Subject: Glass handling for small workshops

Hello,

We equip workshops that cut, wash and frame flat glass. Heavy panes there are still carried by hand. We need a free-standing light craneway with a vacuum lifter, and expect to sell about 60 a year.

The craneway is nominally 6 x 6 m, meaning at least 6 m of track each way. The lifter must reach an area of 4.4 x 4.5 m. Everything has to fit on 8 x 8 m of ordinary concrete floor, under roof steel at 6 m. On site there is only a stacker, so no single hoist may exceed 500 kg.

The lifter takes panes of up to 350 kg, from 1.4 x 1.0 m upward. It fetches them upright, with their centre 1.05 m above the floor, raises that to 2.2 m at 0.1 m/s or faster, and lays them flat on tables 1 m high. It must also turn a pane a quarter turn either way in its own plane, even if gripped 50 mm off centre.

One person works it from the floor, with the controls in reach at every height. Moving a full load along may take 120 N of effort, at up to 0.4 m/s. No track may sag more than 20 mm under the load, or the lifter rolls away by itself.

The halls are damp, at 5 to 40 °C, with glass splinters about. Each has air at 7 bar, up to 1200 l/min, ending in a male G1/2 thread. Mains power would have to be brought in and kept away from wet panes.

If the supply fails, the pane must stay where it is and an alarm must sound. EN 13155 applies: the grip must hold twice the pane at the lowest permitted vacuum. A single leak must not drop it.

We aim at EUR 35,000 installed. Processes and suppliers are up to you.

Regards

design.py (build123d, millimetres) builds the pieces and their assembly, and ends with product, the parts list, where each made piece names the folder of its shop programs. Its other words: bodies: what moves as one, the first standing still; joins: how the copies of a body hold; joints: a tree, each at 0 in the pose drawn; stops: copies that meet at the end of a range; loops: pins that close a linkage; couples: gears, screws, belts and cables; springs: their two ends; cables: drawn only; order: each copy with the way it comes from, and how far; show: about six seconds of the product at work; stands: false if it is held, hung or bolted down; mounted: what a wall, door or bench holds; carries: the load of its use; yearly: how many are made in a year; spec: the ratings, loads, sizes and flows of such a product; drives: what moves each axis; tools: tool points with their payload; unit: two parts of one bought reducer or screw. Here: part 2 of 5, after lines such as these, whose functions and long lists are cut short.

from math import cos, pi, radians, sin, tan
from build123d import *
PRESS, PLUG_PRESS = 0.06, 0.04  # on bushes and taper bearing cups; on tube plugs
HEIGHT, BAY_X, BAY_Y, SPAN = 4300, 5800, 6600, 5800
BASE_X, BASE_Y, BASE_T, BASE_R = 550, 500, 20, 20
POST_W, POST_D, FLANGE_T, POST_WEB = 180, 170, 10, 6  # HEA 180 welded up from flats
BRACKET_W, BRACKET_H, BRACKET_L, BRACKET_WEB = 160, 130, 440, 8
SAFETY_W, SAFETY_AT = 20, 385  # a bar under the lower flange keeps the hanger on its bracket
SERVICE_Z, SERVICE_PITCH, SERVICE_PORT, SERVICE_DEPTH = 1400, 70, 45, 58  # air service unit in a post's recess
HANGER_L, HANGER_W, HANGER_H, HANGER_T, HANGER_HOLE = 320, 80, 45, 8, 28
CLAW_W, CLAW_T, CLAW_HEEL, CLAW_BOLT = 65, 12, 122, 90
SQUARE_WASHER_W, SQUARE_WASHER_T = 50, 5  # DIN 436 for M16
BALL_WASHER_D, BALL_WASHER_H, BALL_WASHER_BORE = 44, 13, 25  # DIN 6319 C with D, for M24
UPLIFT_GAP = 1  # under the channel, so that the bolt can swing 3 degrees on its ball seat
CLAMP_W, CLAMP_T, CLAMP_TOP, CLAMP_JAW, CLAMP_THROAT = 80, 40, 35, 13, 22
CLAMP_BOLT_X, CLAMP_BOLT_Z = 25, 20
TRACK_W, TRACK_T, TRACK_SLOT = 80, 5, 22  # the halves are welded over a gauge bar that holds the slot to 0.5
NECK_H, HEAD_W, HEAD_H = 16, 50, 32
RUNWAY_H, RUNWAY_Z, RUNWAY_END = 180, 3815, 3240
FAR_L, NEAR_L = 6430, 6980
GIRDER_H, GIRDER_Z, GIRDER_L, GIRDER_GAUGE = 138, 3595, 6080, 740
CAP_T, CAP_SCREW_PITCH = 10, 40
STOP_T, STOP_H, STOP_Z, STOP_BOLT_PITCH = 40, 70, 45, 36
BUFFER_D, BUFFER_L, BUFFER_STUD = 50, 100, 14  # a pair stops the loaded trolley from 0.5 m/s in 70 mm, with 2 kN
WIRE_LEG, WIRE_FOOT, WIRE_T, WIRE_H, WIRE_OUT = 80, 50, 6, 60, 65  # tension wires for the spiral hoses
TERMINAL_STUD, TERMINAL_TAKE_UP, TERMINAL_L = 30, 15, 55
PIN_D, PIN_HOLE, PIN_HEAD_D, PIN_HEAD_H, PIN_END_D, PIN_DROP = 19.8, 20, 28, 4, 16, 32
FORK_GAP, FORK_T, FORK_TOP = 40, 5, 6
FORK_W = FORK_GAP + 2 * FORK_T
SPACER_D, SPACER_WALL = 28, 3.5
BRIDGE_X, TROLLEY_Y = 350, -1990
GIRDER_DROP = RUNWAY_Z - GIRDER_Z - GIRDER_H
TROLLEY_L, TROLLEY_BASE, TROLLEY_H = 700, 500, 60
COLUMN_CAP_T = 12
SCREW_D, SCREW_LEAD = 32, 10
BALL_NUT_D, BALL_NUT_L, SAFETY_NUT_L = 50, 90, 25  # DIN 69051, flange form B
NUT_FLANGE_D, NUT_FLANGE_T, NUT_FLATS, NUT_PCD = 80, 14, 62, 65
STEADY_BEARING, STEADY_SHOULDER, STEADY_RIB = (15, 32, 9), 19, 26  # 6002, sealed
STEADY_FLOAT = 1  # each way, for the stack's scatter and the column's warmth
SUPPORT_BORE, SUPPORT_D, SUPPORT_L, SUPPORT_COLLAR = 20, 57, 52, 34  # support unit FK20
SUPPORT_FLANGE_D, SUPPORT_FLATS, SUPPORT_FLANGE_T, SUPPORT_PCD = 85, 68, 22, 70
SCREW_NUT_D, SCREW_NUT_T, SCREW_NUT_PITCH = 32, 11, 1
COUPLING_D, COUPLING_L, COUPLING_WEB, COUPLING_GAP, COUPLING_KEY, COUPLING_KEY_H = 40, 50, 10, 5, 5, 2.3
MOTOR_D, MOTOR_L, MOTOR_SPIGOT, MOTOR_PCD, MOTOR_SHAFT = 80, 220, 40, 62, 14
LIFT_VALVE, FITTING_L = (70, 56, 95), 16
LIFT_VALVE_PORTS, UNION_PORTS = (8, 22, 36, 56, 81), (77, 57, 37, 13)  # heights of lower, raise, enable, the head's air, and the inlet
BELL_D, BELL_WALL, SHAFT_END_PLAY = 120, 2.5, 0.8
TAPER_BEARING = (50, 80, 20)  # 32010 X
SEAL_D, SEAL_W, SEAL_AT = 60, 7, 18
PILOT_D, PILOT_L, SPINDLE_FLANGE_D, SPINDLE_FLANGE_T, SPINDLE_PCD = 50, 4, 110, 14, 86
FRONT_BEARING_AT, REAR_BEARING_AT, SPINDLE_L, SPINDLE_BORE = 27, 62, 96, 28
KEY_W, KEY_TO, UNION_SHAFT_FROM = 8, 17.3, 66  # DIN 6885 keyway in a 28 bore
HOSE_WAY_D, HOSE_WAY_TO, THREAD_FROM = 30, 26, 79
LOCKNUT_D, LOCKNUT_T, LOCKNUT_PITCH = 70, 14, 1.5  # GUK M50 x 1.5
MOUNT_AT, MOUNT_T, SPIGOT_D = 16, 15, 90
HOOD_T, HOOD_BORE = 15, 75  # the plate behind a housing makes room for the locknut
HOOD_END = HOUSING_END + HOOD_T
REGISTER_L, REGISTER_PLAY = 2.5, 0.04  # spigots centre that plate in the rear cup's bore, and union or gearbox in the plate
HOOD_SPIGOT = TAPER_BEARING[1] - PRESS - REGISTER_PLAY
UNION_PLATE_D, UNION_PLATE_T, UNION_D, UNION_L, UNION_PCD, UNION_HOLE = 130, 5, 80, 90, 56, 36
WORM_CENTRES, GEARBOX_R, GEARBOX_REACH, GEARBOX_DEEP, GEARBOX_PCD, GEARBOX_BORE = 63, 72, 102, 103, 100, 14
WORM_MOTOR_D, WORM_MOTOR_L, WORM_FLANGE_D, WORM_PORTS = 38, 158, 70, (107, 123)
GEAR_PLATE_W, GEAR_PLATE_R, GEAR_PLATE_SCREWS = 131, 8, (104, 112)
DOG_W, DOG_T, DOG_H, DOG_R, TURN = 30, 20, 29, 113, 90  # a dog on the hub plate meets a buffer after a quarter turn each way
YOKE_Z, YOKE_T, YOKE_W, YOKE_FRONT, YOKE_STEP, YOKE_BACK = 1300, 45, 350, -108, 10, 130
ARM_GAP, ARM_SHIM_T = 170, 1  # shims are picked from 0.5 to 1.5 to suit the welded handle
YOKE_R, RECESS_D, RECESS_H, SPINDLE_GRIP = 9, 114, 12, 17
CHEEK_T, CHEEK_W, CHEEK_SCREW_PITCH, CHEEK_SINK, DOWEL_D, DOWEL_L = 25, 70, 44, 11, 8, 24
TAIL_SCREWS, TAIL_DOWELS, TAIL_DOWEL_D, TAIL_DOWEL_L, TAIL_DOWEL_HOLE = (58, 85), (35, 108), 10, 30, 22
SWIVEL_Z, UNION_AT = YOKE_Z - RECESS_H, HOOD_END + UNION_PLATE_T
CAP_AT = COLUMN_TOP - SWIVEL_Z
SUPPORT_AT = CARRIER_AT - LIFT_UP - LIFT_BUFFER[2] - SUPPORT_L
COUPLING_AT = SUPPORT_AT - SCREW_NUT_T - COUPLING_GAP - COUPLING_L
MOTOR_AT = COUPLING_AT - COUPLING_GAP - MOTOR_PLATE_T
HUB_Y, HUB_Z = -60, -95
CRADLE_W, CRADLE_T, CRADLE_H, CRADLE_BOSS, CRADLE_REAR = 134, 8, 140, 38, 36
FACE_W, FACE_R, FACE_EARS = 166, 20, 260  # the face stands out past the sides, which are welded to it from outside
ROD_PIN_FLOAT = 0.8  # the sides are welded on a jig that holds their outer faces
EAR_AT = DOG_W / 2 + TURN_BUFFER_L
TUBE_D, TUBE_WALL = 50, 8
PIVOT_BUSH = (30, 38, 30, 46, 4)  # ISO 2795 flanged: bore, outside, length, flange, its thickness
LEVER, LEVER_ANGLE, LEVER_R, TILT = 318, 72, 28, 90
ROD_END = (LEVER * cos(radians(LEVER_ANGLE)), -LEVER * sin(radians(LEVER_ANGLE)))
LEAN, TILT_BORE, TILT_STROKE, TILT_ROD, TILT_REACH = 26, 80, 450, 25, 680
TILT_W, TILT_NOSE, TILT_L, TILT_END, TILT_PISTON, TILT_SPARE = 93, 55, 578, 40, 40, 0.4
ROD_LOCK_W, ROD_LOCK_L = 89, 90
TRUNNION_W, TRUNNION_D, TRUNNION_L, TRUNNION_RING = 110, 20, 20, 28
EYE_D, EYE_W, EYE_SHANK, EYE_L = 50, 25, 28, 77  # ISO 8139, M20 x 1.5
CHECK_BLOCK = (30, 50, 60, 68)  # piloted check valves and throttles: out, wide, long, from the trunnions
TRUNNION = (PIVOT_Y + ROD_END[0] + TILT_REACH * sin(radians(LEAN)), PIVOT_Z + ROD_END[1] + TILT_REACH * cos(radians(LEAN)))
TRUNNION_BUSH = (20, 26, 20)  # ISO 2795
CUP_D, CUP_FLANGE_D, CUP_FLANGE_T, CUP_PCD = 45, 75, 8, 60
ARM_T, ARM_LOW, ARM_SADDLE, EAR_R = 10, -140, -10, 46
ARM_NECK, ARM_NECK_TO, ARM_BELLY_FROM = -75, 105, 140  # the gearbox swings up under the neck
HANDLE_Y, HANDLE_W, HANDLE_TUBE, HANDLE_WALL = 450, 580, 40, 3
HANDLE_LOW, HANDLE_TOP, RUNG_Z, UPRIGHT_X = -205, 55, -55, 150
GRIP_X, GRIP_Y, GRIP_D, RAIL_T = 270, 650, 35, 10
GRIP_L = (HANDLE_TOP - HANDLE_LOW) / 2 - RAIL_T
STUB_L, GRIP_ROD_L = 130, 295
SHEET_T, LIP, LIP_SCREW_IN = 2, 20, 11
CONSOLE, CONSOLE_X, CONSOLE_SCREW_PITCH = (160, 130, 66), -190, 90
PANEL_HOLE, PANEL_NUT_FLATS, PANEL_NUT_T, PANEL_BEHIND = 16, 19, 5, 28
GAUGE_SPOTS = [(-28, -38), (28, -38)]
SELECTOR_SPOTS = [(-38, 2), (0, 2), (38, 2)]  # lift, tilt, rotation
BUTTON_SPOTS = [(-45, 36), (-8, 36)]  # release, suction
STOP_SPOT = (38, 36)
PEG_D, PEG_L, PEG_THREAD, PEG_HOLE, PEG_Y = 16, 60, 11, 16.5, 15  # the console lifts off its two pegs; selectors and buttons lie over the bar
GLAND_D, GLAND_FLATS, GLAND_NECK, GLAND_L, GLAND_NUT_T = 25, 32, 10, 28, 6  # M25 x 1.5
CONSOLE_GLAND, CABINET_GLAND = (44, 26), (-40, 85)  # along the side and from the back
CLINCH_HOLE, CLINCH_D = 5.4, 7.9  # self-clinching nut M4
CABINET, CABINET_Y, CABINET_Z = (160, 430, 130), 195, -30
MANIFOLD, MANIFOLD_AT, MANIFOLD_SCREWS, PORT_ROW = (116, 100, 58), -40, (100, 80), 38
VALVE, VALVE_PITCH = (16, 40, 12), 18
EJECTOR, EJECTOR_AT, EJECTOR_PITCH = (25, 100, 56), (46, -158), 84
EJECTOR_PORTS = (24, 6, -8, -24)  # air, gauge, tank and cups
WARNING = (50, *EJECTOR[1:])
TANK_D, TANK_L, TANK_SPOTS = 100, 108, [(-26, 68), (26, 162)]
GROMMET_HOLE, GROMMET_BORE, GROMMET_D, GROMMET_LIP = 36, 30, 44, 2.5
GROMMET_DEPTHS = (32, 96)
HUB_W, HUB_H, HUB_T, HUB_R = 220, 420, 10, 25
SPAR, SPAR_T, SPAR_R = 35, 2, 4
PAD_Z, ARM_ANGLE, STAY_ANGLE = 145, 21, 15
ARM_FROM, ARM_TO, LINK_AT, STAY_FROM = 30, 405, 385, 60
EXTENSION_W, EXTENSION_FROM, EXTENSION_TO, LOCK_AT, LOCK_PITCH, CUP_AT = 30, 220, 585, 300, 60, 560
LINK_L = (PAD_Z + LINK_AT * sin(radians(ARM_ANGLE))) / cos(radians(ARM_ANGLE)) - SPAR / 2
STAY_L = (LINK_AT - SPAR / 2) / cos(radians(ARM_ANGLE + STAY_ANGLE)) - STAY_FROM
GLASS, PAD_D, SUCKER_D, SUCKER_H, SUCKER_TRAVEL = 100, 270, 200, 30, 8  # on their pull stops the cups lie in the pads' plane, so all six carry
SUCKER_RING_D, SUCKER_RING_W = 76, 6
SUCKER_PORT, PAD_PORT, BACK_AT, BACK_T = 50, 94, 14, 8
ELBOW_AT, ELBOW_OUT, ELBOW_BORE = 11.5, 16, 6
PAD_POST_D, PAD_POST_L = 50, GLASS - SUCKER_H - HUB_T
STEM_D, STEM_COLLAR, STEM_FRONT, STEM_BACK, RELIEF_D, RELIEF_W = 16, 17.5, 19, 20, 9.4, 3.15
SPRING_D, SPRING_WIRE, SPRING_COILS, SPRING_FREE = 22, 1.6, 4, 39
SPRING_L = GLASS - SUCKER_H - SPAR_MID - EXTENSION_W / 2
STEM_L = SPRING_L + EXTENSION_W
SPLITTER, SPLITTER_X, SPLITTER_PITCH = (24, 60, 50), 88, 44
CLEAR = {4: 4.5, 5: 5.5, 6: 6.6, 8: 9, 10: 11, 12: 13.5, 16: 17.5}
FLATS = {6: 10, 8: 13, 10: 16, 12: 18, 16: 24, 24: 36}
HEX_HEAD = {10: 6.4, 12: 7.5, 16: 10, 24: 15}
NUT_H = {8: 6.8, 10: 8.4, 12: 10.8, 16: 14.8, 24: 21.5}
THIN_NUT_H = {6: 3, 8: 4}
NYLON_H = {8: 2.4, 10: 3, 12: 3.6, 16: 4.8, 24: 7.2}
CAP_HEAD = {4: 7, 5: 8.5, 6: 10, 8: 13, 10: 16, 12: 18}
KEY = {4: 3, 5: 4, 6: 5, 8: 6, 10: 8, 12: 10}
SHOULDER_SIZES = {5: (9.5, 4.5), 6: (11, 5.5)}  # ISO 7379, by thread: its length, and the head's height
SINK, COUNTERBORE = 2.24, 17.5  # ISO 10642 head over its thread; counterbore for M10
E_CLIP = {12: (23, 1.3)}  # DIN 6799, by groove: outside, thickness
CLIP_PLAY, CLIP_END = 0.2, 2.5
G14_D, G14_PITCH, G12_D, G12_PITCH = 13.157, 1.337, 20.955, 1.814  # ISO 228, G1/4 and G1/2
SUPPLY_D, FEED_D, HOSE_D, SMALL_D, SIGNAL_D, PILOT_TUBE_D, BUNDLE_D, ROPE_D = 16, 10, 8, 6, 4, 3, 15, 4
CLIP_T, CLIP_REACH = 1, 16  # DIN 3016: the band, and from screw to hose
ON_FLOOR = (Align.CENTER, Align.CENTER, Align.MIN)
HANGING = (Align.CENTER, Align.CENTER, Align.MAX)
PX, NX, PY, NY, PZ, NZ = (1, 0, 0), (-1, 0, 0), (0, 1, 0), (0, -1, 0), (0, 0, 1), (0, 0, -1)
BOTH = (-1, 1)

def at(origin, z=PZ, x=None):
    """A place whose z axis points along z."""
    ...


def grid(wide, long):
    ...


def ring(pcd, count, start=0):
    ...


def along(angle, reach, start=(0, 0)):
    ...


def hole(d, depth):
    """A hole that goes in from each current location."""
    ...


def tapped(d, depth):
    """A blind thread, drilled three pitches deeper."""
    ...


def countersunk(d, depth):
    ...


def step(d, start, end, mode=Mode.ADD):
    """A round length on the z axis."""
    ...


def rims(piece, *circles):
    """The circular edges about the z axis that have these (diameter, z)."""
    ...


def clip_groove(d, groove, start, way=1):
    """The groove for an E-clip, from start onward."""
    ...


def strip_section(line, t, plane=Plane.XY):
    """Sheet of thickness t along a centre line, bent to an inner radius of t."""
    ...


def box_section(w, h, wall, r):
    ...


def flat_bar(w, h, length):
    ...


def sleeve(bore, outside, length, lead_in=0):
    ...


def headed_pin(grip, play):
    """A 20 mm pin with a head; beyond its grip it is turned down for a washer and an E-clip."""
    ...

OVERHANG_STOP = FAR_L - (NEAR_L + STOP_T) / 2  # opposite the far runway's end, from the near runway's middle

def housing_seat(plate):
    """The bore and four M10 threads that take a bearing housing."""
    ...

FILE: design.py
def make_cradle_side():
    """Hangs from the tilt axis, is welded to the back of the cradle's face, and runs on under the gearbox as the tilt lever."""
    front, low = HUB_Y + MOUNT_AT + MOUNT_T, HUB_Z - CRADLE_H / 2 - CRADLE_T
    tip, heel = along(LEVER_ANGLE / 2, LEVER_R, ROD_END), along(-90 - LEVER_ANGLE / 2, LEVER_R, ROD_END)
    with BuildPart() as side:
        with BuildSketch():
            Polygon((front, 0), (front, low), heel, ROD_END, tip, (CRADLE_REAR, low), (CRADLE_REAR, 0), align=None)
            Circle(CRADLE_BOSS)
            with Locations(ROD_END):
                Circle(LEVER_R)
        extrude(amount=CRADLE_T / 2, both=True)
        with Locations((0, 0, CRADLE_T / 2)):
            hole(TUBE_D + 0.3, CRADLE_T)
            with Locations(ROD_END):
                hole(PIN_HOLE, CRADLE_T)
    return side.part


EAR_SPOTS = [at((s * DOG_R, -EAR_AT, MOUNT_T / 2), PY) for s in BOTH]


def make_cradle_face():
    """Its two ears carry the rotation's buffers."""
    with BuildPart() as face:
        with BuildSketch() as outline:
            Rectangle(FACE_W, CRADLE_H)
            fillet(outline.vertices().group_by(Axis.Y)[-1], FACE_R)
            with Locations((0, -CRADLE_H / 2)):
                Rectangle(FACE_EARS, CRADLE_H / 2 - EAR_AT, align=(Align.CENTER, Align.MIN))
            fillet(outline.vertices().filter_by_position(Axis.Y, -CRADLE_H / 2, -EAR_AT), 5)
        extrude(amount=MOUNT_T)
        housing_seat(face)
        with Locations((0, 0, MOUNT_T)), Locations(*grid(*GEAR_PLATE_SCREWS)):
            hole(CLEAR[8], MOUNT_T)
        with Locations(*EAR_SPOTS):
            tapped(6, BUFFER_STUD + 2)
    return face.part


def make_gearbox_plate():
    """Centres the gearbox on the housing's bore. Screwed to the gearbox first, then drawn against the housing from the cradle's face."""
    with BuildPart() as plate:
        with BuildSketch():
            RectangleRounded(GEAR_PLATE_W, CRADLE_H, GEAR_PLATE_R)
        extrude(amount=HOOD_T)
        step(HOOD_SPIGOT, -REGISTER_L, 0)
        step(HOOD_BORE, -REGISTER_L, HOOD_T, Mode.SUBTRACT)
        chamfer(rims(plate, (HOOD_SPIGOT, -REGISTER_L), (HOOD_BORE, HOOD_T)), 0.5)
        with Locations((0, 0, HOOD_T)), Locations(*grid(*GEAR_PLATE_SCREWS)):
            hole(8, HOOD_T)
        with Locations(*[at((x, y, 0), NZ) for x, y in ring(GEARBOX_PCD, 4, 22.5)]):
            countersunk(8, HOOD_T)
    return plate.part


ROD_SPACER_L = (CRADLE_W - EYE_W) / 2 - 0.5


def make_rod_pin():
    return headed_pin(CRADLE_W + 2 * CRADLE_T, ROD_PIN_FLOAT)


def make_rod_spacer():
    return sleeve(SPACER_D - 2 * SPACER_WALL, SPACER_D, ROD_SPACER_L)


TRUNNION_CUP_L = ARM_GAP / 2 + ARM_T - TRUNNION_W / 2 - 0.5


def make_trunnion_housing():
    bore, seat, length = TRUNNION_BUSH
    with BuildPart() as housing:
        step(CUP_FLANGE_D, -CUP_FLANGE_T, 0)
        step(CUP_D, 0, TRUNNION_CUP_L)
        step(bore + 1, -CUP_FLANGE_T, TRUNNION_CUP_L, Mode.SUBTRACT)
        step(seat, TRUNNION_CUP_L - length, TRUNNION_CUP_L, Mode.SUBTRACT)
        chamfer(rims(housing, (CUP_FLANGE_D, -CUP_FLANGE_T), (CUP_D, TRUNNION_CUP_L), (seat, TRUNNION_CUP_L)), 1)
        with Locations(*ring(CUP_PCD, 4)):
            hole(CLEAR[6], CUP_FLANGE_T)
    return housing.part


# ---------------------------------------------------------------- handle, console and cabinet

MANIFOLD_SPOTS = [(x, MANIFOLD_AT + y) for x, y in grid(*MANIFOLD_SCREWS)]


ARM_FROM_Y, CUP_SEAT = YOKE_STEP + YOKE_R + 1, CUP_D + 0.05


def make_arm_shim():
    with BuildPart() as shim:
        with BuildSketch():
            with Locations((ARM_FROM_Y, 0)):
                Rectangle(YOKE_BACK - YOKE_R - ARM_FROM_Y, YOKE_T, align=(Align.MIN, Align.MAX))
        extrude(amount=ARM_SHIM_T / 2, both=True)
        with Locations(*[(y, -YOKE_T / 2, ARM_SHIM_T / 2) for y in TAIL_SCREWS + TAIL_DOWELS]):
            hole(CLEAR[12], ARM_SHIM_T)
    return shim.part


def make_handle_arm(stock=0):
    """Bolted and dowelled to the yoke's tail; its ear carries the tilt cylinder, its end the handle frame.
    stock: what the laser leaves in the ear, which is bored in line after welding."""
    start, end = ARM_FROM_Y, HANDLE_Y - HANDLE_TUBE / 2
    low, high = HANDLE_LOW - HANDLE_TUBE / 2, RUNG_Z + HANDLE_TUBE / 2
    rear, front = along(-LEAN, EAR_R, TRUNNION), along(-LEAN, -EAR_R, TRUNNION)
    slope, drop = tan(radians(LEAN)), ARM_LOW - low
    with BuildPart() as arm:
        with BuildSketch():
            Polygon((start, 0), (start, ARM_NECK), (ARM_NECK_TO, ARM_NECK), (ARM_BELLY_FROM, ARM_LOW), (end - drop - HANDLE_TUBE, ARM_LOW),
                    (end - HANDLE_TUBE, low), (end, low), (end, high), (rear[0] - (rear[1] - high) * slope, high), rear, front,
                    (front[0] - (front[1] - ARM_SADDLE) * slope, ARM_SADDLE), (YOKE_BACK, 0), align=None)
            with Locations(TRUNNION):
                Circle(EAR_R)
        extrude(amount=ARM_T / 2, both=True)
        with Locations((0, 0, ARM_T / 2)):
            with Locations(*[(y, -YOKE_T / 2) for y in TAIL_SCREWS]):
                hole(CLEAR[12], ARM_T)
            with Locations(*[(y, -YOKE_T / 2) for y in TAIL_DOWELS]):
                hole(TAIL_DOWEL_D, ARM_T)
            with Locations(TRUNNION):
                hole(CUP_SEAT - stock, ARM_T)
                with Locations(*ring(CUP_PCD, 4)):
                    hole(6, ARM_T)
            with Locations(*[(CABINET_Y + x, CABINET_Z + y) for x, y in MANIFOLD_SPOTS]):
                hole(6, ARM_T)
    return arm.part


def handle_section():
    return box_section(HANDLE_TUBE, HANDLE_TUBE, HANDLE_WALL, HANDLE_WALL + 1)


def handle_tube(length):
    with BuildPart() as tube:
        extrude(handle_section(), length)
        with Locations(at((0, -HANDLE_TUBE / 2, length / 2), NY)):
            hole(4, HANDLE_WALL)  # weld vent
    return tube.part


UPRIGHT_L, RUNG_L = HANDLE_TOP - HANDLE_LOW - HANDLE_TUBE, 2 * UPRIGHT_X - HANDLE_TUBE
CONSOLE_SCREWS = [(s * CONSOLE_SCREW_PITCH / 2, PEG_Y) for s in BOTH]


def make_handle_bar():
    with BuildPart() as bar:
        extrude(handle_section(), HANDLE_W / 2, both=True)
        with Locations(*[at((0, HANDLE_TUBE / 2, CONSOLE_X + x), PY) for x, _ in CONSOLE_SCREWS]):
            hole(PEG_HOLE, HANDLE_TUBE)
    return bar.part


def make_console_peg():
    with BuildPart() as peg:
        step(PEG_D, -PEG_L, 0)
        chamfer(rims(peg, (PEG_D, -PEG_L)), 3)
        chamfer(rims(peg, (PEG_D, 0)), 0.5)
        tapped(5, PEG_THREAD)
    return peg.part


def make_handle_upright():
    return handle_tube(UPRIGHT_L)


def make_handle_rung():
    return handle_tube(RUNG_L)


def make_handle_stub():
    return handle_tube(STUB_L)


def make_grip_rail():
    with BuildPart() as rail:
        with BuildSketch():
            Rectangle(GRIP_D, GRIP_Y - HANDLE_Y - HANDLE_TUBE / 2, align=(Align.CENTER, Align.MAX))
            Circle(GRIP_D / 2)
        extrude(amount=RAIL_T / 2, both=True)
        with Locations((0, 0, RAIL_T / 2)):
            hole(CLEAR[8], RAIL_T)
    return rail.part


def make_grip():
    return sleeve(CLEAR[8], GRIP_D, GRIP_L, 0.5)


def tray_line(size):
    """Centre line of a box's tray, across its width: lip, side, back, side, lip."""
    x, top, t = (size[0] - SHEET_T) / 2, size[2] - SHEET_T / 2, SHEET_T / 2
    return [(LIP - x - t, top), (-x, top), (-x, t), (x, t), (x, top), (x + t - LIP, top)]


def cover_line(size):
    """Centre line of a box's cover, along its length: end, front, end."""
    y, top = size[1] / 2 + 1.5 * SHEET_T, size[2] + SHEET_T / 2
    return [(-y, 0), (-y, top), (y, top), (y, 0)]


def cover_screws(size):
    return grid(size[0] - 2 * LIP_SCREW_IN - SHEET_T, size[1] - 2 * LIP)


def in_side(size, spot):
    """A place on the outside of a tray's right wall."""
    return at((size[0] / 2, *spot), PX, PZ)


def make_console_tray():
    with BuildPart() as tray:
        extrude(strip_section(tray_line(CONSOLE), SHEET_T, Plane.XZ), CONSOLE[1] / 2, both=True)
        with Locations((0, 0, CONSOLE[2])), Locations(*cover_screws(CONSOLE)):
            hole(CLINCH_HOLE, SHEET_T)
        with Locations((0, 0, SHEET_T)), Locations(*CONSOLE_SCREWS):
            hole(CLEAR[5], SHEET_T)
        with Locations(in_side(CONSOLE, CONSOLE_GLAND)):
            hole(GLAND_D + 0.5, SHEET_T)
    return tray.part


PANEL_SPOTS = [*GAUGE_SPOTS, *SELECTOR_SPOTS, *BUTTON_SPOTS, STOP_SPOT]


def make_console_panel():
    with BuildPart() as panel:
        extrude(strip_section(cover_line(CONSOLE), SHEET_T, Plane.YZ), CONSOLE[0] / 2, both=True)
        with Locations((0, 0, CONSOLE[2] + SHEET_T)):
            with Locations(*cover_screws(CONSOLE)):
                hole(CLEAR[4], SHEET_T)
            with Locations(*PANEL_SPOTS):
                hole(PANEL_HOLE + 0.3, SHEET_T)
    return panel.part


EJECTOR_SPOTS = [(s * EJECTOR_AT[0], EJECTOR_AT[1]) for s in BOTH]
VALVE_SCREWS = [(x, y + k * EJECTOR_PITCH / 2) for x, y in (*EJECTOR_SPOTS, (0, EJECTOR_AT[1])) for k in BOTH]
CABINET_GROMMETS = [at((s * CABINET[0] / 2, y, GROMMET_DEPTHS[level]), (s, 0, 0))
                    for s, y, level in ((-1, MANIFOLD_AT, 0), (1, MANIFOLD_AT, 0), (-1, MANIFOLD_AT + PORT_ROW, 1), (-1, EJECTOR_AT[1] + EJECTOR_PORTS[3], 1))]
RELEASE_SPOT = (0, MANIFOLD_AT)  # the second release button, for the other hand


def make_cabinet_tray():
    with BuildPart() as tray:
        extrude(strip_section(tray_line(CABINET), SHEET_T, Plane.XZ), CABINET[1] / 2, both=True)
        with Locations((0, 0, CABINET[2])), Locations(*cover_screws(CABINET)):
            hole(CLINCH_HOLE, SHEET_T)
        with Locations((0, 0, SHEET_T)):
            with Locations(*MANIFOLD_SPOTS):
                hole(CLEAR[6], SHEET_T)
            with Locations(*VALVE_SCREWS):
                hole(CLINCH_HOLE, SHEET_T)
            with Locations(*TANK_SPOTS):
                hole(CLEAR[8], SHEET_T)
        with Locations(*CABINET_GROMMETS):
            hole(GROMMET_HOLE, SHEET_T)
        with Locations(in_side(CABINET, CABINET_GLAND)):
            hole(GLAND_D + 0.5, SHEET_T)
    return tray.part


def make_cabinet_cover():
    with BuildPart() as cover:
        extrude(strip_section(cover_line(CABINET), SHEET_T, Plane.YZ), CABINET[0] / 2, both=True)
        with Locations((0, 0, CABINET[2] + SHEET_T)):
            with Locations(*cover_screws(CABINET)):
                hole(CLEAR[4], SHEET_T)
            with Locations(RELEASE_SPOT):
                hole(PANEL_HOLE + 0.3, SHEET_T)
            with Locations((0, EJECTOR_AT[1])), GridLocations(14, 14, 5, 3):
                hole(6, SHEET_T)  # lets exhaust air and the warning's sound out
    return cover.part


# ---------------------------------------------------------------- cup frame

SPLITTER_SCREWS = [(s * SPLITTER_X, k * SPLITTER_PITCH / 2) for s in BOTH for k in BOTH]


def make_hub_plate():
    with BuildPart() as plate:
        with BuildSketch():
            RectangleRounded(HUB_W, HUB_H, HUB_R)
        extrude(amount=HUB_T)
        with Locations((0, 0, HUB_T)):
            hole(PILOT_D + 0.2, HUB_T)
            with Locations(*ring(SPINDLE_PCD, 6)):
                hole(CLEAR[10], HUB_T)
            with Locations((0, PAD_Z), (0, -PAD_Z)):
                hole(CLEAR[12], HUB_T)
            with Locations(*SPLITTER_SCREWS):
                hole(5, HUB_T)
    return plate.part


def make_stop_dog():
    return flat_bar(DOG_W, DOG_T, DOG_H)


def spar_section():
    return box_section(SPAR, SPAR, SPAR_T, SPAR_R)


def mitred_spar(length, mitre):
    with BuildPart() as spar:
        extrude(spar_section(), length + SPAR)
        split(bisect_by=Plane((0, 0, length), z_dir=(-sin(radians(mitre)), 0, cos(radians(mitre)))), keep=Keep.BOTTOM)
    return spar.part


def make_frame_arm():
    with BuildPart() as arm:
        extrude(spar_section(), ARM_TO - ARM_FROM)
        with Locations(at((0, SPAR / 2, LOCK_AT - ARM_FROM), PY)):
            hole(CLEAR[8], SPAR)
        with Locations(at((-SPAR / 2, 0, LINK_AT - ARM_FROM), NX)):
            hole(4, SPAR_T)  # vents the link
    return arm.part


def make_frame_link():
    return mitred_spar(LINK_L, ARM_ANGLE)


def make_frame_stay():
    return mitred_spar(STAY_L, -ARM_ANGLE - STAY_ANGLE)


def make_arm_extension():
    with BuildPart() as bar:
        with BuildSketch():
            RectangleRounded(EXTENSION_W, EXTENSION_W, SPAR_T)
        extrude(amount=EXTENSION_TO - EXTENSION_FROM)
        with Locations(*[at((0, EXTENSION_W / 2, r - EXTENSION_FROM), PY) for r in (LOCK_AT, LOCK_AT - LOCK_PITCH)]):
            hole(CLEAR[8], EXTENSION_W)  # the second hole spreads the cups for large panes
        with Locations(at((0, EXTENSION_W / 2, CUP_AT - EXTENSION_FROM), PY)):
            hole(STEM_D, EXTENSION_W)
    return bar.part


def make_cup_stem():
    d = STEM_D - 0.1
    with BuildPart() as stem:
        step(d, 0, STEM_L)
        step(STEM_COLLAR, EXTENSION_W + SUCKER_TRAVEL, STEM_L)  # ends the travel, and centres the spring
        step(RELIEF_D, -RELIEF_W, STEM_L + RELIEF_W)
        step(12, -STEM_BACK, -RELIEF_W)  # M12 at both ends
        step(12, STEM_L + RELIEF_W, STEM_L + STEM_FRONT)
        chamfer(rims(stem, (12, -STEM_BACK), (12, STEM_L + STEM_FRONT)), 1)
        chamfer(rims(stem, (d, 0), (STEM_COLLAR, STEM_L)), 0.3)
        with Locations(at((STEM_COLLAR / 2, 0, STEM_L - 10), PX)):
            hole(5, STEM_COLLAR)  # for a tommy bar
    return stem.part


def make_cup_spring():
    """The coil's envelope, at its fitted length."""
    return sleeve(SPRING_D - 2 * SPRING_WIRE, SPRING_D, SPRING_L)


def make_pad_post():
    return sleeve(CLEAR[12], PAD_POST_D, PAD_POST_L, 0.5)


# ---------------------------------------------------------------- standard parts

def hexagon(flats, height, z=0):
    """A hexagon with its corners bevelled."""
    corner = flats / 2 / cos(radians(30))
    with BuildPart() as blank:
        with BuildSketch(Plane.XY.offset(z)):
            RegularPolygon(corner, 6)
        extrude(amount=height)
        with BuildPart(mode=Mode.INTERSECT) as bevel:
            step(2 * corner + 0.2, z, z + height)
            chamfer(bevel.edges().filter_by(GeomType.CIRCLE), corner - flats / 2)
    return blank.part


def key_socket(flats, top, depth):
    with BuildSketch(Plane.XY.offset(top)) as socket:
        RegularPolygon(flats / 2, 6, major_radius=False)
    extrude(socket.sketch, -depth, mode=Mode.SUBTRACT)


def make_hex_bolt(d, length):
    with BuildPart() as bolt:
        add(hexagon(FLATS[d], HEX_HEAD[d]))
        step(d, -length, 0)
        chamfer(rims(bolt, (d, -length)), 0.6)
    return bolt.part


def make_cap_screw(d, length):
    with BuildPart() as screw:
        step(CAP_HEAD[d], 0, d)
        step(d, -length, 0)
        chamfer(rims(screw, (d, -length), (CAP_HEAD[d], d)), d / 10)
        key_socket(KEY[d], d, 0.55 * d)
    return screw.part


def make_countersunk_screw(d, length):
    with BuildPart() as screw:
        Cone(d / 2, SINK * d / 2, (SINK - 1) * d / 2, align=HANGING)
        step(d, -length, 0)
        chamfer(rims(screw, (d, -length)), d / 10)
        key_socket(KEY[d - 2], 0, 0.44 * d)
    return screw.part


def make_set_screw(d, length):
    with BuildPart() as screw:
        step(d, -length, 0)
        chamfer(rims(screw, (d, -length)), 0.6)
        key_socket(d / 2, 0, 0.75 * d)
    return screw.part


def make_shoulder_screw(shoulder, long, d):
    """ISO 7379; the origin is the shoulder's foot."""
    thread_l, head_h = SHOULDER_SIZES[d]
    with BuildPart() as screw:
        step(d, -thread_l, 0)
        step(shoulder, 0, long)
        step(CAP_HEAD[shoulder], long, long + head_h)
        key_socket(shoulder / 2, long + head_h, 3)
    return screw.part


def make_nut(d, nylon=False):
    with BuildPart() as nut:
        add(hexagon(FLATS[d], NUT_H[d]))
        if nylon:
            with Locations((0, 0, NUT_H[d])):
                Cone(0.47 * FLATS[d], 0.4 * FLATS[d], NYLON_H[d], align=ON_FLOOR)
        step(d, 0, 2 * d, Mode.SUBTRACT)
    return nut.part


def make_thin_nut(d):
    with BuildPart() as nut:
        add(hexagon(FLATS[d], THIN_NUT_H[d]))
        step(d, 0, d, Mode.SUBTRACT)
    return nut.part


def make_clinch_nut():
    with BuildPart() as nut:
        step(CLINCH_D, 0, 2)
        step(CLINCH_HOLE, -0.9, 0)
        step(4, -1, 2, Mode.SUBTRACT)
    return nut.part


def make_threaded_rod(d, length):
    with BuildPart() as rod:
        step(d, -length, 0)
        chamfer(rod.edges().filter_by(GeomType.CIRCLE), 0.6)
    return rod.part


def make_dowel():
    with BuildPart() as dowel:
        step(DOWEL_D, 0, DOWEL_L)
        chamfer(dowel.edges().filter_by(GeomType.CIRCLE), 0.8)
    return dowel.part


def make_pull_dowel():
    """ISO 8735, with an M6 thread to draw it by."""
    with BuildPart() as dowel:
        step(TAIL_DOWEL_D, -TAIL_DOWEL_L, 0)
        chamfer(dowel.edges().filter_by(GeomType.CIRCLE), 0.8)
        hole(6, 10)
    return dowel.part


def make_e_clip(groove):
    """DIN 6799, open toward +x."""
    outside, thick = E_CLIP[groove]
    with BuildPart() as clip:
        step(outside, 0, thick)
        step(groove, 0, thick, Mode.SUBTRACT)
        Box(outside, 0.85 * groove, thick, align=(Align.MIN, Align.CENTER, Align.MIN), mode=Mode.SUBTRACT)
    return clip.part


def make_ball_ring(bearing, outer):
    bore, outside, width = bearing
    parting = bore + 0.32 * (outside - bore)  # balls and seals are one solid with the outer ring
    return sleeve(parting + 0.1, outside, width, 0.3) if outer else sleeve(bore, parting, width, 0.3)


def make_taper_ring(outer):
    """The cup or the cone, with its rollers, of a taper roller bearing; the cone's back is at z = 0."""
    bore, outside, width = TAPER_BEARING  # the rollers are one solid with the cone, and the cup is as wide as the bearing
    large, small = outside / 2 - 4, outside / 2 - 8
    with BuildPart() as bearing:
        if outer:
            step(outside, 0, width)
            Cone(large + 0.04, small + 0.04, width, align=ON_FLOOR, mode=Mode.SUBTRACT)
        else:
            Cone(large, small, width, align=ON_FLOOR)
            step(bore, 0, width, Mode.SUBTRACT)
        chamfer(rims(bearing, *[(outside if outer else bore, z) for z in (0, width)]), 1)
    return bearing.part


def make_shaft_seal():
    with BuildPart() as seal:
        step(TAPER_BEARING[1], 0, SEAL_W)
        step(TAPER_BEARING[1] - 5, 2, SEAL_W, Mode.SUBTRACT)
        step(SEAL_D + 5, 0, SEAL_W - 1)
        step(SEAL_D, 0, SEAL_W, Mode.SUBTRACT)
    return seal.part


def make_bearing_locknut():
    with BuildPart() as nut:
        step(LOCKNUT_D, 0, LOCKNUT_T)
        step(TAPER_BEARING[0], 0, LOCKNUT_T, Mode.SUBTRACT)
        with PolarLocations(LOCKNUT_D / 2, 4):
            Box(5, 6, LOCKNUT_T, align=ON_FLOOR, mode=Mode.SUBTRACT)
    return nut.part


def make_pivot_bush():
    bore, outside, length, flange, thick = PIVOT_BUSH
    with BuildPart() as bush:
        step(flange, -thick, 0)
        step(outside + PRESS, 0, length - thick)
        step(bore, -thick, length, Mode.SUBTRACT)
        chamfer(rims(bush, (outside + PRESS, length - thick), (bore, -thick), (bore, length - thick)), 0.5)
    return bush.part


def make_trunnion_bush():
    bore, outside, length = TRUNNION_BUSH
    return sleeve(bore, outside + PRESS, length, 0.5)


def make_ball_washer():
    with BuildPart() as washer:  # washer and seat as one solid
        step(BALL_WASHER_D, 0, BALL_WASHER_H)
        step(BALL_WASHER_BORE, 0, BALL_WASHER_H, Mode.SUBTRACT)
        chamfer(rims(washer, (BALL_WASHER_D, BALL_WASHER_H)), 2)
    return washer.part


def make_square_washer():
    with BuildPart() as washer:
        Box(SQUARE_WASHER_W, SQUARE_WASHER_W, SQUARE_WASHER_T, align=ON_FLOOR)
        step(CLEAR[16], 0, SQUARE_WASHER_T, Mode.SUBTRACT)
    return washer.part


def make_buffer(d, long, screw):
    with BuildPart() as buffer:
        step(d, 0, long)
        fillet(rims(buffer, (d, long)), d / 10)
        step(screw, -BUFFER_STUD, 0)
    return buffer.part


def make_wire_terminal():
    """A swaged end for 4 mm rope, with an M8 stud that takes up the slack; the bracket's face is at z = 0."""
    with BuildPart() as terminal:
        add(hexagon(FLATS[6], 6, TERMINAL_TAKE_UP))
        step(8, -TERMINAL_STUD, TERMINAL_L)
    return terminal.part


def clip_eye(bore):
    return CLIP_REACH, 0, bore / 2 + CLIP_T + 0.5


def make_hose_clip(bore, wide, screw):
    """The origin is the screw's hole; the hose runs along y."""
    with BuildPart() as clip:
        with Locations((-screw, 0, 0)):
            Box(CLIP_REACH + screw, wide, CLIP_T, align=(Align.MIN, Align.CENTER, Align.MIN))
        with Locations(at(clip_eye(bore), PY)):
            Cylinder(bore / 2 + CLIP_T + 0.2, wide)
            Cylinder(bore / 2 + 0.2, wide, mode=Mode.SUBTRACT)
        step(CLEAR[screw], 0, CLIP_T, Mode.SUBTRACT)
    return clip.part


def make_gland():
    """The sheet lies under z = 0; the cap nut squeezes a rubber ring on the hose."""
    with BuildPart() as gland:
        step(GLAND_D, -GLAND_NECK, GLAND_L)
        fillet(rims(gland, (GLAND_D, GLAND_L)), 4)
        add(hexagon(GLAND_FLATS, 6))
        add(hexagon(GLAND_FLATS, 12, 10))
        step(BUNDLE_D, -GLAND_NECK, GLAND_L, Mode.SUBTRACT)
    return gland.part


def make_grommet():
    """The sheet lies under z = 0."""
    with BuildPart() as grommet:
        step(GROMMET_D, 0, GROMMET_LIP)
        step(GROMMET_HOLE, -SHEET_T, 0)
        step(GROMMET_D - 4, -SHEET_T - GROMMET_LIP, -SHEET_T)
        step(GROMMET_BORE, -SHEET_T - GROMMET_LIP, GROMMET_LIP, Mode.SUBTRACT)
    return grommet.part


# ---------------------------------------------------------------- bought air units

def make_service_unit():
    """Lockable valve, filter and regulator, G1/2; it stands on its back at z = 0, with y upward."""
    with BuildPart() as unit:
        Box(120, 60, SERVICE_DEPTH, align=ON_FLOOR)
        with Locations(at((0, -30, 32), NY)):
            Cylinder(24, 120, align=ON_FLOOR)  # filter bowl
        with Locations(at((0, 30, 32), PY)):
            Cylinder(20, 70, align=ON_FLOOR)  # regulator knob
        with Locations(at((-SERVICE_PORT, 30, 32), PY)):
            Cylinder(14, 25, align=ON_FLOOR)  # knob of the lockable valve
        with Locations(at((SERVICE_PORT, 30, 32), PY)):
            Cylinder(12, 30, align=ON_FLOOR)  # outlet, with a fitting for the 16 mm hose
        with Locations(at((-SERVICE_PORT, -30, 32), NY)):
            hole(G12_D, 16)  # inlet, G1/2
        step(40, SERVICE_DEPTH, SERVICE_DEPTH + 18)  # gauge
        with Locations(*[(s * SERVICE_PITCH / 2, 0, SERVICE_DEPTH) for s in BOTH]):
            hole(CLEAR[6], SERVICE_DEPTH)
    return unit.part


def key_on(d, wide, high, start, end, mode=Mode.ADD):
    """A key on the +x side of a shaft, or its way in a hub."""
    with Locations((0, 0, start)):
        Box(d / 2 + high, wide, end - start, align=(Align.MIN, Align.CENTER, Align.MIN), mode=mode)


def fittings(y, ports):
    """Push-in fittings that face the column's slot, as (the hose's diameter, z)."""
    for d, z in ports:
        with Locations(at((0, y + FITTING_L, z), PY)):
            Cylinder(0.65 * d + 2, FITTING_L + 2, align=HANGING)


HUB_L = (COUPLING_L - COUPLING_WEB) / 2
STEADY_AT, STEADY_CLIP_AT = CAP_AT + COLUMN_CAP_T - STEADY_BEARING[2], CAP_AT + COLUMN_CAP_T + STEADY_FLOAT
LINE_DS = (SIGNAL_D, SIGNAL_D, SIGNAL_D, FEED_D, SUPPLY_D)
VALVE_PORTS = [(d, MOTOR_AT - MOTOR_L - LIFT_VALVE[2] + z) for d, z in zip(LINE_DS, LIFT_VALVE_PORTS)]
STATOR_PORTS = [(d, UNION_AT + z) for d, z in zip(LINE_DS, UNION_PORTS)]


def make_ball_screw():
    """Sold with its ends machined; the ball track is left at its outside diameter."""
    end, shoulder = COUPLING_AT + COUPLING_L - HUB_L + SHAFT_END_PLAY, SUPPORT_AT + SUPPORT_L
    with BuildPart() as screw:
        step(MOTOR_SHAFT - 0.02, end, SUPPORT_AT)
        key_on(MOTOR_SHAFT, COUPLING_KEY - 0.05, COUPLING_KEY_H - 0.3, end, end + HUB_L)
        step(SUPPORT_BORE, SUPPORT_AT - SCREW_NUT_T - 2, shoulder)  # M20 x 1, and the bearings' seat
        step(SCREW_D, shoulder, CAP_AT - 2)
        step(STEADY_SHOULDER, CAP_AT - 2, STEADY_AT - STEADY_FLOAT)
        step(STEADY_BEARING[0] - 0.02, CAP_AT, STEADY_CLIP_AT + E_CLIP[12][1] + CLIP_END)
        clip_groove(STEADY_BEARING[0], 12, STEADY_CLIP_AT)
    return screw.part

def make_ball_nut():
    """The safety nut on its end catches the screw's thread if the balls are lost."""
    with BuildPart() as nut:
        with BuildSketch():
            Circle(NUT_FLANGE_D / 2)
            Rectangle(NUT_FLATS, NUT_FLANGE_D + 1, mode=Mode.INTERSECT)
        extrude(amount=NUT_FLANGE_T)
        step(BALL_NUT_D, 0, BALL_NUT_L)
        step(BALL_NUT_D - 2, BALL_NUT_L, BALL_NUT_L + SAFETY_NUT_L)
        step(SCREW_D + 0.1, 0, BALL_NUT_L + SAFETY_NUT_L, Mode.SUBTRACT)
        with Locations((0, 0, NUT_FLANGE_T)), Locations(*ring(NUT_PCD, 4, 45), *ring(NUT_PCD, 2, 90)):
            hole(CLEAR[8], NUT_FLANGE_T)
    return nut.part


def support_core(play, mode):
    """The collars and the pair of angular contact bearings, as one solid."""
    step(SUPPORT_COLLAR + 2 * play, 0, SUPPORT_L, mode)
    step(SUPPORT_COLLAR + 6 + 2 * play, 12 - play, SUPPORT_L - 12 + play, mode)


def make_support_housing():
    with BuildPart() as housing:
        with BuildSketch():
            Circle(SUPPORT_FLANGE_D / 2)
            Rectangle(SUPPORT_FLATS, SUPPORT_FLATS, mode=Mode.INTERSECT)
        extrude(amount=SUPPORT_FLANGE_T)
        step(SUPPORT_D, 0, SUPPORT_L)
        support_core(0.05, Mode.SUBTRACT)
        with Locations((0, 0, SUPPORT_FLANGE_T)), Locations(*ring(SUPPORT_PCD, 4, 45)):
            hole(CLEAR[6], SUPPORT_FLANGE_T)
    return housing.part


def make_support_rings():
    with BuildPart() as rings:
        support_core(0, Mode.ADD)
        step(SUPPORT_BORE, 0, SUPPORT_L, Mode.SUBTRACT)
    return rings.part


def make_coupling():
    """Two keyed hubs and the spider between them, as one solid."""
    with BuildPart() as coupling:
        step(COUPLING_D, 0, COUPLING_L)
        for start in (0, COUPLING_L - HUB_L):
            step(MOTOR_SHAFT, start, start + HUB_L, Mode.SUBTRACT)
            key_on(MOTOR_SHAFT, COUPLING_KEY, COUPLING_KEY_H, start, start + HUB_L, Mode.SUBTRACT)
    return coupling.part


def rotor_core(play, mode):
    step(MOTOR_SHAFT + 3 + 2 * play, MOTOR_AT - 20, MOTOR_AT + 3, mode)
    step(MOTOR_SPIGOT + 2 * play, MOTOR_AT - MOTOR_L + 20 - play, MOTOR_AT - 20 + play, mode)


def make_lift_motor_case():
    """From the top: planetary gear, spring brake, vane motor and valve block."""
    with BuildPart() as case:
        step(MOTOR_SPIGOT, MOTOR_AT, MOTOR_AT + 3)
        step(MOTOR_D, MOTOR_AT - MOTOR_L, MOTOR_AT)
        with Locations((0, 0, MOTOR_AT - MOTOR_L)):
            Box(*LIFT_VALVE, align=HANGING)
        fittings(LIFT_VALVE[1] / 2, VALVE_PORTS)
        rotor_core(0.05, Mode.SUBTRACT)
        with Locations((0, 0, MOTOR_AT)), Locations(*ring(MOTOR_PCD, 4)):
            hole(6, 14)
    return case.part


def make_lift_motor_shaft():
    with BuildPart() as shaft:
        rotor_core(0, Mode.ADD)
        step(MOTOR_SHAFT - 0.02, MOTOR_AT, COUPLING_AT + HUB_L)
        key_on(MOTOR_SHAFT, COUPLING_KEY - 0.05, COUPLING_KEY_H - 0.3, COUPLING_AT, COUPLING_AT + HUB_L)
    return shaft.part


def keyed_shaft(start, end):
    """The shaft that enters a spindle's bore, with its key."""
    step(SPINDLE_BORE - 0.05, start, end)
    key_on(SPINDLE_BORE, KEY_W - 0.05, KEY_TO - SPINDLE_BORE / 2 - 0.3, start + 2, SPINDLE_L)


def make_union_stator():
    with BuildPart() as stator:
        step(UNION_D, UNION_AT, UNION_AT + UNION_L)
        step(UNION_HOLE - REGISTER_PLAY, UNION_AT - REGISTER_L, UNION_AT)
        chamfer(rims(stator, (UNION_D, UNION_AT + UNION_L)), 2)
        fittings(UNION_D / 2, STATOR_PORTS)
        step(SPINDLE_BORE, UNION_AT - REGISTER_L, UNION_AT + 20, Mode.SUBTRACT)
        step(40, UNION_AT + 20, UNION_AT + UNION_L - 8, Mode.SUBTRACT)
        with Locations(*[at((x, y, UNION_AT), NZ) for x, y in ring(UNION_PCD, 2)]):
            hole(6, 14)
    return stator.part


def make_union_rotor():
    with BuildPart() as rotor:
        keyed_shaft(UNION_SHAFT_FROM, UNION_AT + 25)
        step(39.9, UNION_AT + 20.1, UNION_AT + UNION_L - 8.1)
    return rotor.part


GEARBOX_MID, GEARBOX_END = HOOD_END + GEARBOX_DEEP / 2, HOOD_END + GEARBOX_DEEP
WORM_PORT_X = WORM_MOTOR_D / 2 + FITTING_L - WORM_CENTRES


def wheel_core(play, mode):
    """The worm wheel on its slip clutch, without teeth."""
    step(1.6 * WORM_CENTRES + 2 * play, GEARBOX_MID - 15 - play, GEARBOX_MID + 15 + play, mode)


def make_gearbox_case():
    with BuildPart() as case:
        with BuildSketch(Plane.XY.offset(HOOD_END)):
            with Locations((GEARBOX_R, 0)):
                RectangleRounded(GEARBOX_R + GEARBOX_REACH, 2 * GEARBOX_R, 14, align=(Align.MAX, Align.CENTER))
        extrude(amount=GEARBOX_DEEP)
        step(HOOD_BORE - REGISTER_PLAY, HOOD_END - REGISTER_L, HOOD_END)
        with Locations(at((-WORM_CENTRES, -GEARBOX_R, GEARBOX_MID), NY)):
            Cylinder(WORM_FLANGE_D / 2, 2 * 8)
            Cylinder(WORM_MOTOR_D / 2, WORM_MOTOR_L, align=ON_FLOOR)
        with Locations(*[at((WORM_PORT_X, -y, GEARBOX_MID), PX) for y in WORM_PORTS]):
            Cylinder(SMALL_D, FITTING_L + 2, align=HANGING)
        step(SPINDLE_BORE, HOOD_END - REGISTER_L, GEARBOX_END, Mode.SUBTRACT)
        wheel_core(0.05, Mode.SUBTRACT)
        with Locations(*[at((x, y, HOOD_END), NZ) for x, y in ring(GEARBOX_PCD, 4, 22.5)]):
            hole(8, 18)
    return case.part


def make_gearbox_shaft():
    """Hollow, for the two vacuum hoses."""
    with BuildPart() as shaft:
        keyed_shaft(HOSE_WAY_TO, GEARBOX_END)
        wheel_core(0, Mode.ADD)
        step(GEARBOX_BORE, HOSE_WAY_TO, GEARBOX_END, Mode.SUBTRACT)
    return shaft.part


def make_tilt_barrel():
    rear, (out, wide, long, block_at) = TILT_L - TILT_NOSE, CHECK_BLOCK
    with BuildPart() as barrel:
        with BuildSketch(Plane.XY.offset(-TILT_NOSE)):
            RectangleRounded(TILT_W - 4, TILT_W - 4, 14)
        extrude(amount=TILT_L)
        for z in (-TILT_NOSE, rear - TILT_END):  # end caps
            with BuildSketch(Plane.XY.offset(z)):
                RectangleRounded(TILT_W, TILT_W, 12)
            extrude(amount=TILT_END)
        with BuildSketch(Plane.XY.offset(-TILT_NOSE)):  # rod lock
            RectangleRounded(ROD_LOCK_W, ROD_LOCK_W, 12)
        extrude(amount=-ROD_LOCK_L)
        with BuildSketch():
            RectangleRounded(TRUNNION_W, TRUNNION_W - 6, 12)
        extrude(amount=TRUNNION_RING / 2, both=True)
        Cylinder(TRUNNION_D / 2 - 0.03, TRUNNION_W + 2 * TRUNNION_L, rotation=(0, 90, 0))
        with Locations((TILT_W / 2 - 2, 0, block_at)):
            Box(out, wide, long, align=(Align.MIN, Align.CENTER, Align.CENTER))
        with Locations(*[at((TILT_W / 2 + out / 2, wide / 2, block_at + s * long / 4), PY) for s in BOTH]):
            Cylinder(5, 14, align=ON_FLOOR)  # meter-out throttles
        step(TILT_ROD + 0.06, -TILT_NOSE - ROD_LOCK_L, 0, Mode.SUBTRACT)
        step(TILT_BORE, TILT_END - TILT_NOSE, TILT_END - TILT_NOSE + TILT_STROKE + TILT_PISTON, Mode.SUBTRACT)
    return barrel.part


def make_tilt_rod():
    """The origin is the middle of its eye."""
    piston = TILT_REACH + TILT_END - TILT_NOSE + TILT_SPARE
    with BuildPart() as rod:
        Cylinder(EYE_D / 2, EYE_W, rotation=(0, 90, 0))
        step(EYE_SHANK - 4, 0, EYE_L)
        step(EYE_SHANK, EYE_D / 2 + 5, EYE_L)
        step(TILT_ROD, EYE_L, piston)
        step(TILT_BORE - 0.1, piston, piston + TILT_PISTON)
        Cylinder(10, EYE_D, rotation=(0, 90, 0), mode=Mode.SUBTRACT)
    return rod.part


def valve_block(size, screws, d):
    """A valve body on its back, with holes for its screws."""
    with BuildPart() as block:
        Box(*size, align=ON_FLOOR)
        chamfer(block.edges().filter_by(Axis.Z), 2)
        with Locations((0, 0, size[2])), Locations(*screws):
            hole(CLEAR[d], size[2])
    return block.part


def make_valve_manifold():
    with BuildPart() as manifold:
        add(valve_block(MANIFOLD, grid(*MANIFOLD_SCREWS), 6))
        with Locations((0, 0, MANIFOLD[2])):
            with GridLocations(VALVE_PITCH, 1, 4, 1):
                Box(*VALVE, align=ON_FLOOR)  # lift interlock, and tilt, rotation and suction valves
            with Locations(*[(x, PORT_ROW) for x in (-4, 8)]):
                Cylinder(4, 10, align=ON_FLOOR)  # the rotation's meter-out throttles
    return manifold.part


def make_ejector():
    return valve_block(EJECTOR, [(0, s * EJECTOR_PITCH / 2) for s in BOTH], 4)


def make_warning_unit():
    with BuildPart() as warning:
        add(valve_block(WARNING, [(0, s * EJECTOR_PITCH / 2) for s in BOTH], 4))
        with Locations((0, -12)):
            step(36, WARNING[2], WARNING[2] + 20)  # sounder
    return warning.part


def make_vacuum_tank():
    with BuildPart() as tank:
        step(TANK_D, 0, TANK_L)
        fillet(tank.edges().filter_by(GeomType.CIRCLE), 12)
        step(8, -14, 0)
        step(14, TANK_L, TANK_L + 14)  # elbow
    return tank.part


def panel_unit(bezel, high, knob=None):
    """A unit that goes through the panel, whose face is z = 0, with an M16 x 1 neck."""
    with BuildPart() as unit:
        step(bezel, 0, high)
        chamfer(rims(unit, (bezel, high)), 1)
        step(PANEL_HOLE, -14, 0)
        step(PANEL_HOLE - 2, -PANEL_BEHIND, -14)
        if knob:
            with Locations((0, 0, high)):
                Box(*knob, align=ON_FLOOR)
    return unit.part


def make_splitter():
    return valve_block(SPLITTER, [(0, s * SPLITTER_PITCH / 2) for s in BOTH], 5)


def sucker_back(d, port):
    """The aluminium back of a suction cup, with an M12 centre thread and a G1/4 port; z runs toward the glass."""
    with BuildPart() as back:
        step(PAD_POST_D + 10, 0, BACK_AT)
        step(d, BACK_AT, BACK_AT + BACK_T)
        chamfer(rims(back, (d, BACK_AT)), 3)
        step(12, 0, BACK_AT + BACK_T - 1, Mode.SUBTRACT)
        with Locations((port, 0, BACK_AT + BACK_T)):
            hole(G14_D, BACK_T)
    return back.part


def make_hose_elbow():
    """Its spout points along x."""
    with BuildPart() as elbow:
        add(hexagon(17, 4))
        step(G14_D, 1 - BACK_T, 0)
        step(14, 4, ELBOW_AT + 7)
        with Locations(at((ELBOW_OUT, 0, ELBOW_AT), PX)):
            Cylinder(6, ELBOW_OUT, align=HANGING)
            hole(HOSE_D, 6)
            hole(ELBOW_BORE, ELBOW_OUT)
        step(ELBOW_BORE + 1, -BACK_T, ELBOW_AT + 4, Mode.SUBTRACT)
    return elbow.part


def sucker_face(d, back_d, port, ribbed=False):
    """The rubber that is bonded to it: a thin face and a sealing lip; the cups have a ring that bears on the glass."""
    with BuildPart() as face:
        with BuildSketch(Plane.XZ):
            Polygon((0, BACK_AT + BACK_T), (back_d / 2, BACK_AT + BACK_T), (d / 2, SUCKER_H - 2), (d / 2, SUCKER_H), (d / 2 - 3, SUCKER_H),
                    (d / 2 - 14, SUCKER_H - 3), (0, SUCKER_H - 3), align=None)
        revolve(axis=Axis.Z)
        if ribbed:
            with Locations((0, 0, SUCKER_H - 3)):
                add(sleeve(SUCKER_RING_D - 2 * SUCKER_RING_W, SUCKER_RING_D, 2))
        with Locations((port, 0, SUCKER_H)):
            hole(ELBOW_BORE + 1, SUCKER_H)
    return face.part


def make_panel_nut(d, flats, thick):
    with BuildPart() as nut:
        add(hexagon(flats, thick))
        step(d, 0, thick, Mode.SUBTRACT)
    return nut.part


def make_tube_plug():
    inside = HANDLE_TUBE - 2 * HANDLE_WALL + PLUG_PRESS
    with BuildPart() as plug:
        with BuildSketch():
            RectangleRounded(HANDLE_TUBE, HANDLE_TUBE, HANDLE_WALL + 1)
        extrude(amount=HANDLE_WALL)
        extrude(box_section(inside, inside, 2, 3), -12)
    return plug.part


# ---------------------------------------------------------------- where the copies stand

def on(places, *local):
    """Each local place, on each of the places."""
    return [p * q for p in places for q in local]


def spots(place, points, z=0, facing=PZ):
    return [place * at((x, y, z), facing, PX) for x, y in points]


def sideways(x, y=0, z=0):
    """For a flat piece that stands across the x axis, drawn in y and z."""
    return at((x, y, z), PX, PY)


def heading(angle, start):
    """For a spar that leaves start at an angle, in the frame's plane."""
    return at((*start, 0), (*along(angle, 1), 0), (*along(angle + 90, 1), 0))


# Posts, with y pointing into the bay, and hangers
POSTS = [Pos(i * BAY_X / 2, j * BAY_Y / 2) * Rot(Z=90 + 90 * j) for j in BOTH for i in BOTH]
POST_FLANGES = on(POSTS, *[Pos(0, s * (POST_D - FLANGE_T) / 2, BASE_T) for s in BOTH])
BRACKETS = on(POSTS, at((0, POST_D / 2, HEIGHT - BRACKET_H / 2), PY, PX))
BRACKET_FLANGES = on(BRACKETS, *[Pos(0, s * (BRACKET_H - FLANGE_T) / 2) for s in BOTH])
SAFETY_BARS = on(BRACKETS, Pos(0, (BRACKET_H + FLANGE_T) / 2, SAFETY_AT - SAFETY_W / 2))
HANGERS = on(POSTS, Pos(0, (BAY_Y - SPAN) / 2, HEIGHT - BRACKET_H))
HANGER_CHANNELS = on(HANGERS, sideways(0, 0, -HANGER_H))
CLAWS = on(HANGERS, *[at((s * CLAW_HEEL, 0, FLANGE_T + CLAW_T), (0, -s, 0), (-s, 0, 0)) for s in BOTH])
SQUARE_WASHERS = on(HANGERS, *[at((s * CLAW_BOLT, 0, -HANGER_H), NZ, PX) for s in BOTH])
CLAW_BOLTS = on(SQUARE_WASHERS, Pos(0, 0, SQUARE_WASHER_T))
CLAW_WASHERS = on(HANGERS, *[Pos(s * CLAW_BOLT, 0, FLANGE_T + CLAW_T) for s in BOTH])
BALL_WASHERS = on(HANGERS, Pos(0, 0, HANGER_T - HANGER_H))
HANGER_BOLTS = on(BALL_WASHERS, Pos(0, 0, BALL_WASHER_H))
HEAD_DROP = HEIGHT - BRACKET_H - RUNWAY_Z - RUNWAY_H
# To level a runway, the two nuts are jammed together and turn the bolt in its clamp; then the lower one locks it, and the upper one takes uplift
UPLIFT_NUTS = on(HANGERS, at((0, 0, -HANGER_H - UPLIFT_GAP), NZ))
HANGER_NUTS = on(HANGERS, Pos(0, 0, CLAMP_TOP - HEAD_DROP))
SERVICE = POSTS[0] * sideways(POST_WEB / 2, 0, SERVICE_Z)
SERVICE_SCREWS = spots(SERVICE, [(s * SERVICE_PITCH / 2, 0) for s in BOTH], SERVICE_DEPTH)

# Tracks, with x along them and y to the side that carries the hose
NEAR = Pos(RUNWAY_END - NEAR_L / 2, -SPAN / 2, RUNWAY_Z)
FAR = Pos(RUNWAY_END - FAR_L / 2, SPAN / 2, RUNWAY_Z)
GIRDERS = [Pos(BRIDGE_X + s * GIRDER_GAUGE / 2, 0, GIRDER_Z) * Rot(Z=-90) for s in BOTH]
HALVES = (Rot(Z=0), Rot(Z=180))
ENDS = [(track, s * length / 2, -s) for track, length in ((NEAR, NEAR_L), (FAR, FAR_L), *[(g, GIRDER_L) for g in GIRDERS]) for s in BOTH]
STOPS = [*ENDS, (NEAR, -OVERHANG_STOP - STOP_T / 2, 1)]  # track, the block's outer face, the way into the track
RUNWAY_STOPS, GIRDER_STOPS = (0, 1, 2, 3, 8), (4, 5, 6, 7)
WIRED = (1, 6, 7, 8)  # the stops that carry a wire bracket
CAPS = [track * at((x, 0, 0), (-way, 0, 0), (0, -way, 0)) for track, x, way in ENDS]
CAP_SCREWS = on(CAPS, *[Pos(s * CAP_SCREW_PITCH / 2, STOP_Z, CAP_T) for s in BOTH])
STOP_BLOCKS = [track * at((x + way * STOP_T / 2, 0, STOP_Z), PY, (way, 0, 0)) for track, x, way in STOPS]
RUNWAY_BUFFERS, BUFFERS = (on([STOP_BLOCKS[k] for k in stops], at((STOP_T / 2, 0, 0), PX)) for stops in (RUNWAY_STOPS, GIRDER_STOPS))
STOP_BOLTS = on(STOP_BLOCKS, *[at((0, s * STOP_BOLT_PITCH / 2, -TRACK_W / 2), NZ) for s in BOTH])
STOP_NUTS = [block * Pos(0, s * STOP_BOLT_PITCH / 2, TRACK_W / 2 + WIRE_T * (k in WIRED)) for k, block in enumerate(STOP_BLOCKS) for s in BOTH]
WIRE_BRACKETS = [track * at((x + way * WIRE_FOOT, TRACK_W / 2, STOP_Z), (0, 0, way), PY) for track, x, way in (STOPS[k] for k in WIRED)]
WIRE_TERMINALS = on(WIRE_BRACKETS, at((WIRE_OUT, 0, 0), NY))
WIRE_NUTS = on(WIRE_BRACKETS, at((WIRE_OUT, WIRE_T, 0), PY))

# Bridge and trolley
CARRIAGES = [Pos(BRIDGE_X, s * SPAN / 2, RUNWAY_Z) for s in BOTH]
CARRIAGE_PLATES = on(CARRIAGES, *[at((0, s * (FORK_GAP + FORK_T) / 2, 0), NY, PX) for s in BOTH])
GIRDER_CLAMPS = on(CARRIAGES, *[at((s * GIRDER_GAUGE / 2, 0, -GIRDER_DROP), NY, PX) for s in BOTH])
CLAMPS = on(HANGERS, sideways(0, 0, -HEAD_DROP)) + GIRDER_CLAMPS
CROSS_BOLTS = on(CLAMPS, at((CLAMP_W / 2, -HEAD_H / 2, 0), PX))
CROSS_NUTS = on(CLAMPS, at((-CLAMP_W / 2, -HEAD_H / 2, 0), NX))
CLAMP_BOLTS = on(GIRDER_CLAMPS, *[Pos(s * CLAMP_BOLT_X, CLAMP_BOLT_Z, FORK_W / 2) for s in BOTH])
CLAMP_NUTS = on(GIRDER_CLAMPS, *[at((s * CLAMP_BOLT_X, CLAMP_BOLT_Z, -FORK_W / 2), NZ) for s in BOTH])
LIFTER = Pos(BRIDGE_X, TROLLEY_Y)
TROLLEY = LIFTER * Pos(0, 0, GIRDER_Z)
TROLLEY_SIDES = [TROLLEY * Pos(s * GIRDER_GAUGE / 2, 0) * Rot(Z=90) for s in BOTH]
TROLLEY_CHANNELS = on(TROLLEY_SIDES, sideways(0, 0, -FORK_TOP - TROLLEY_H))
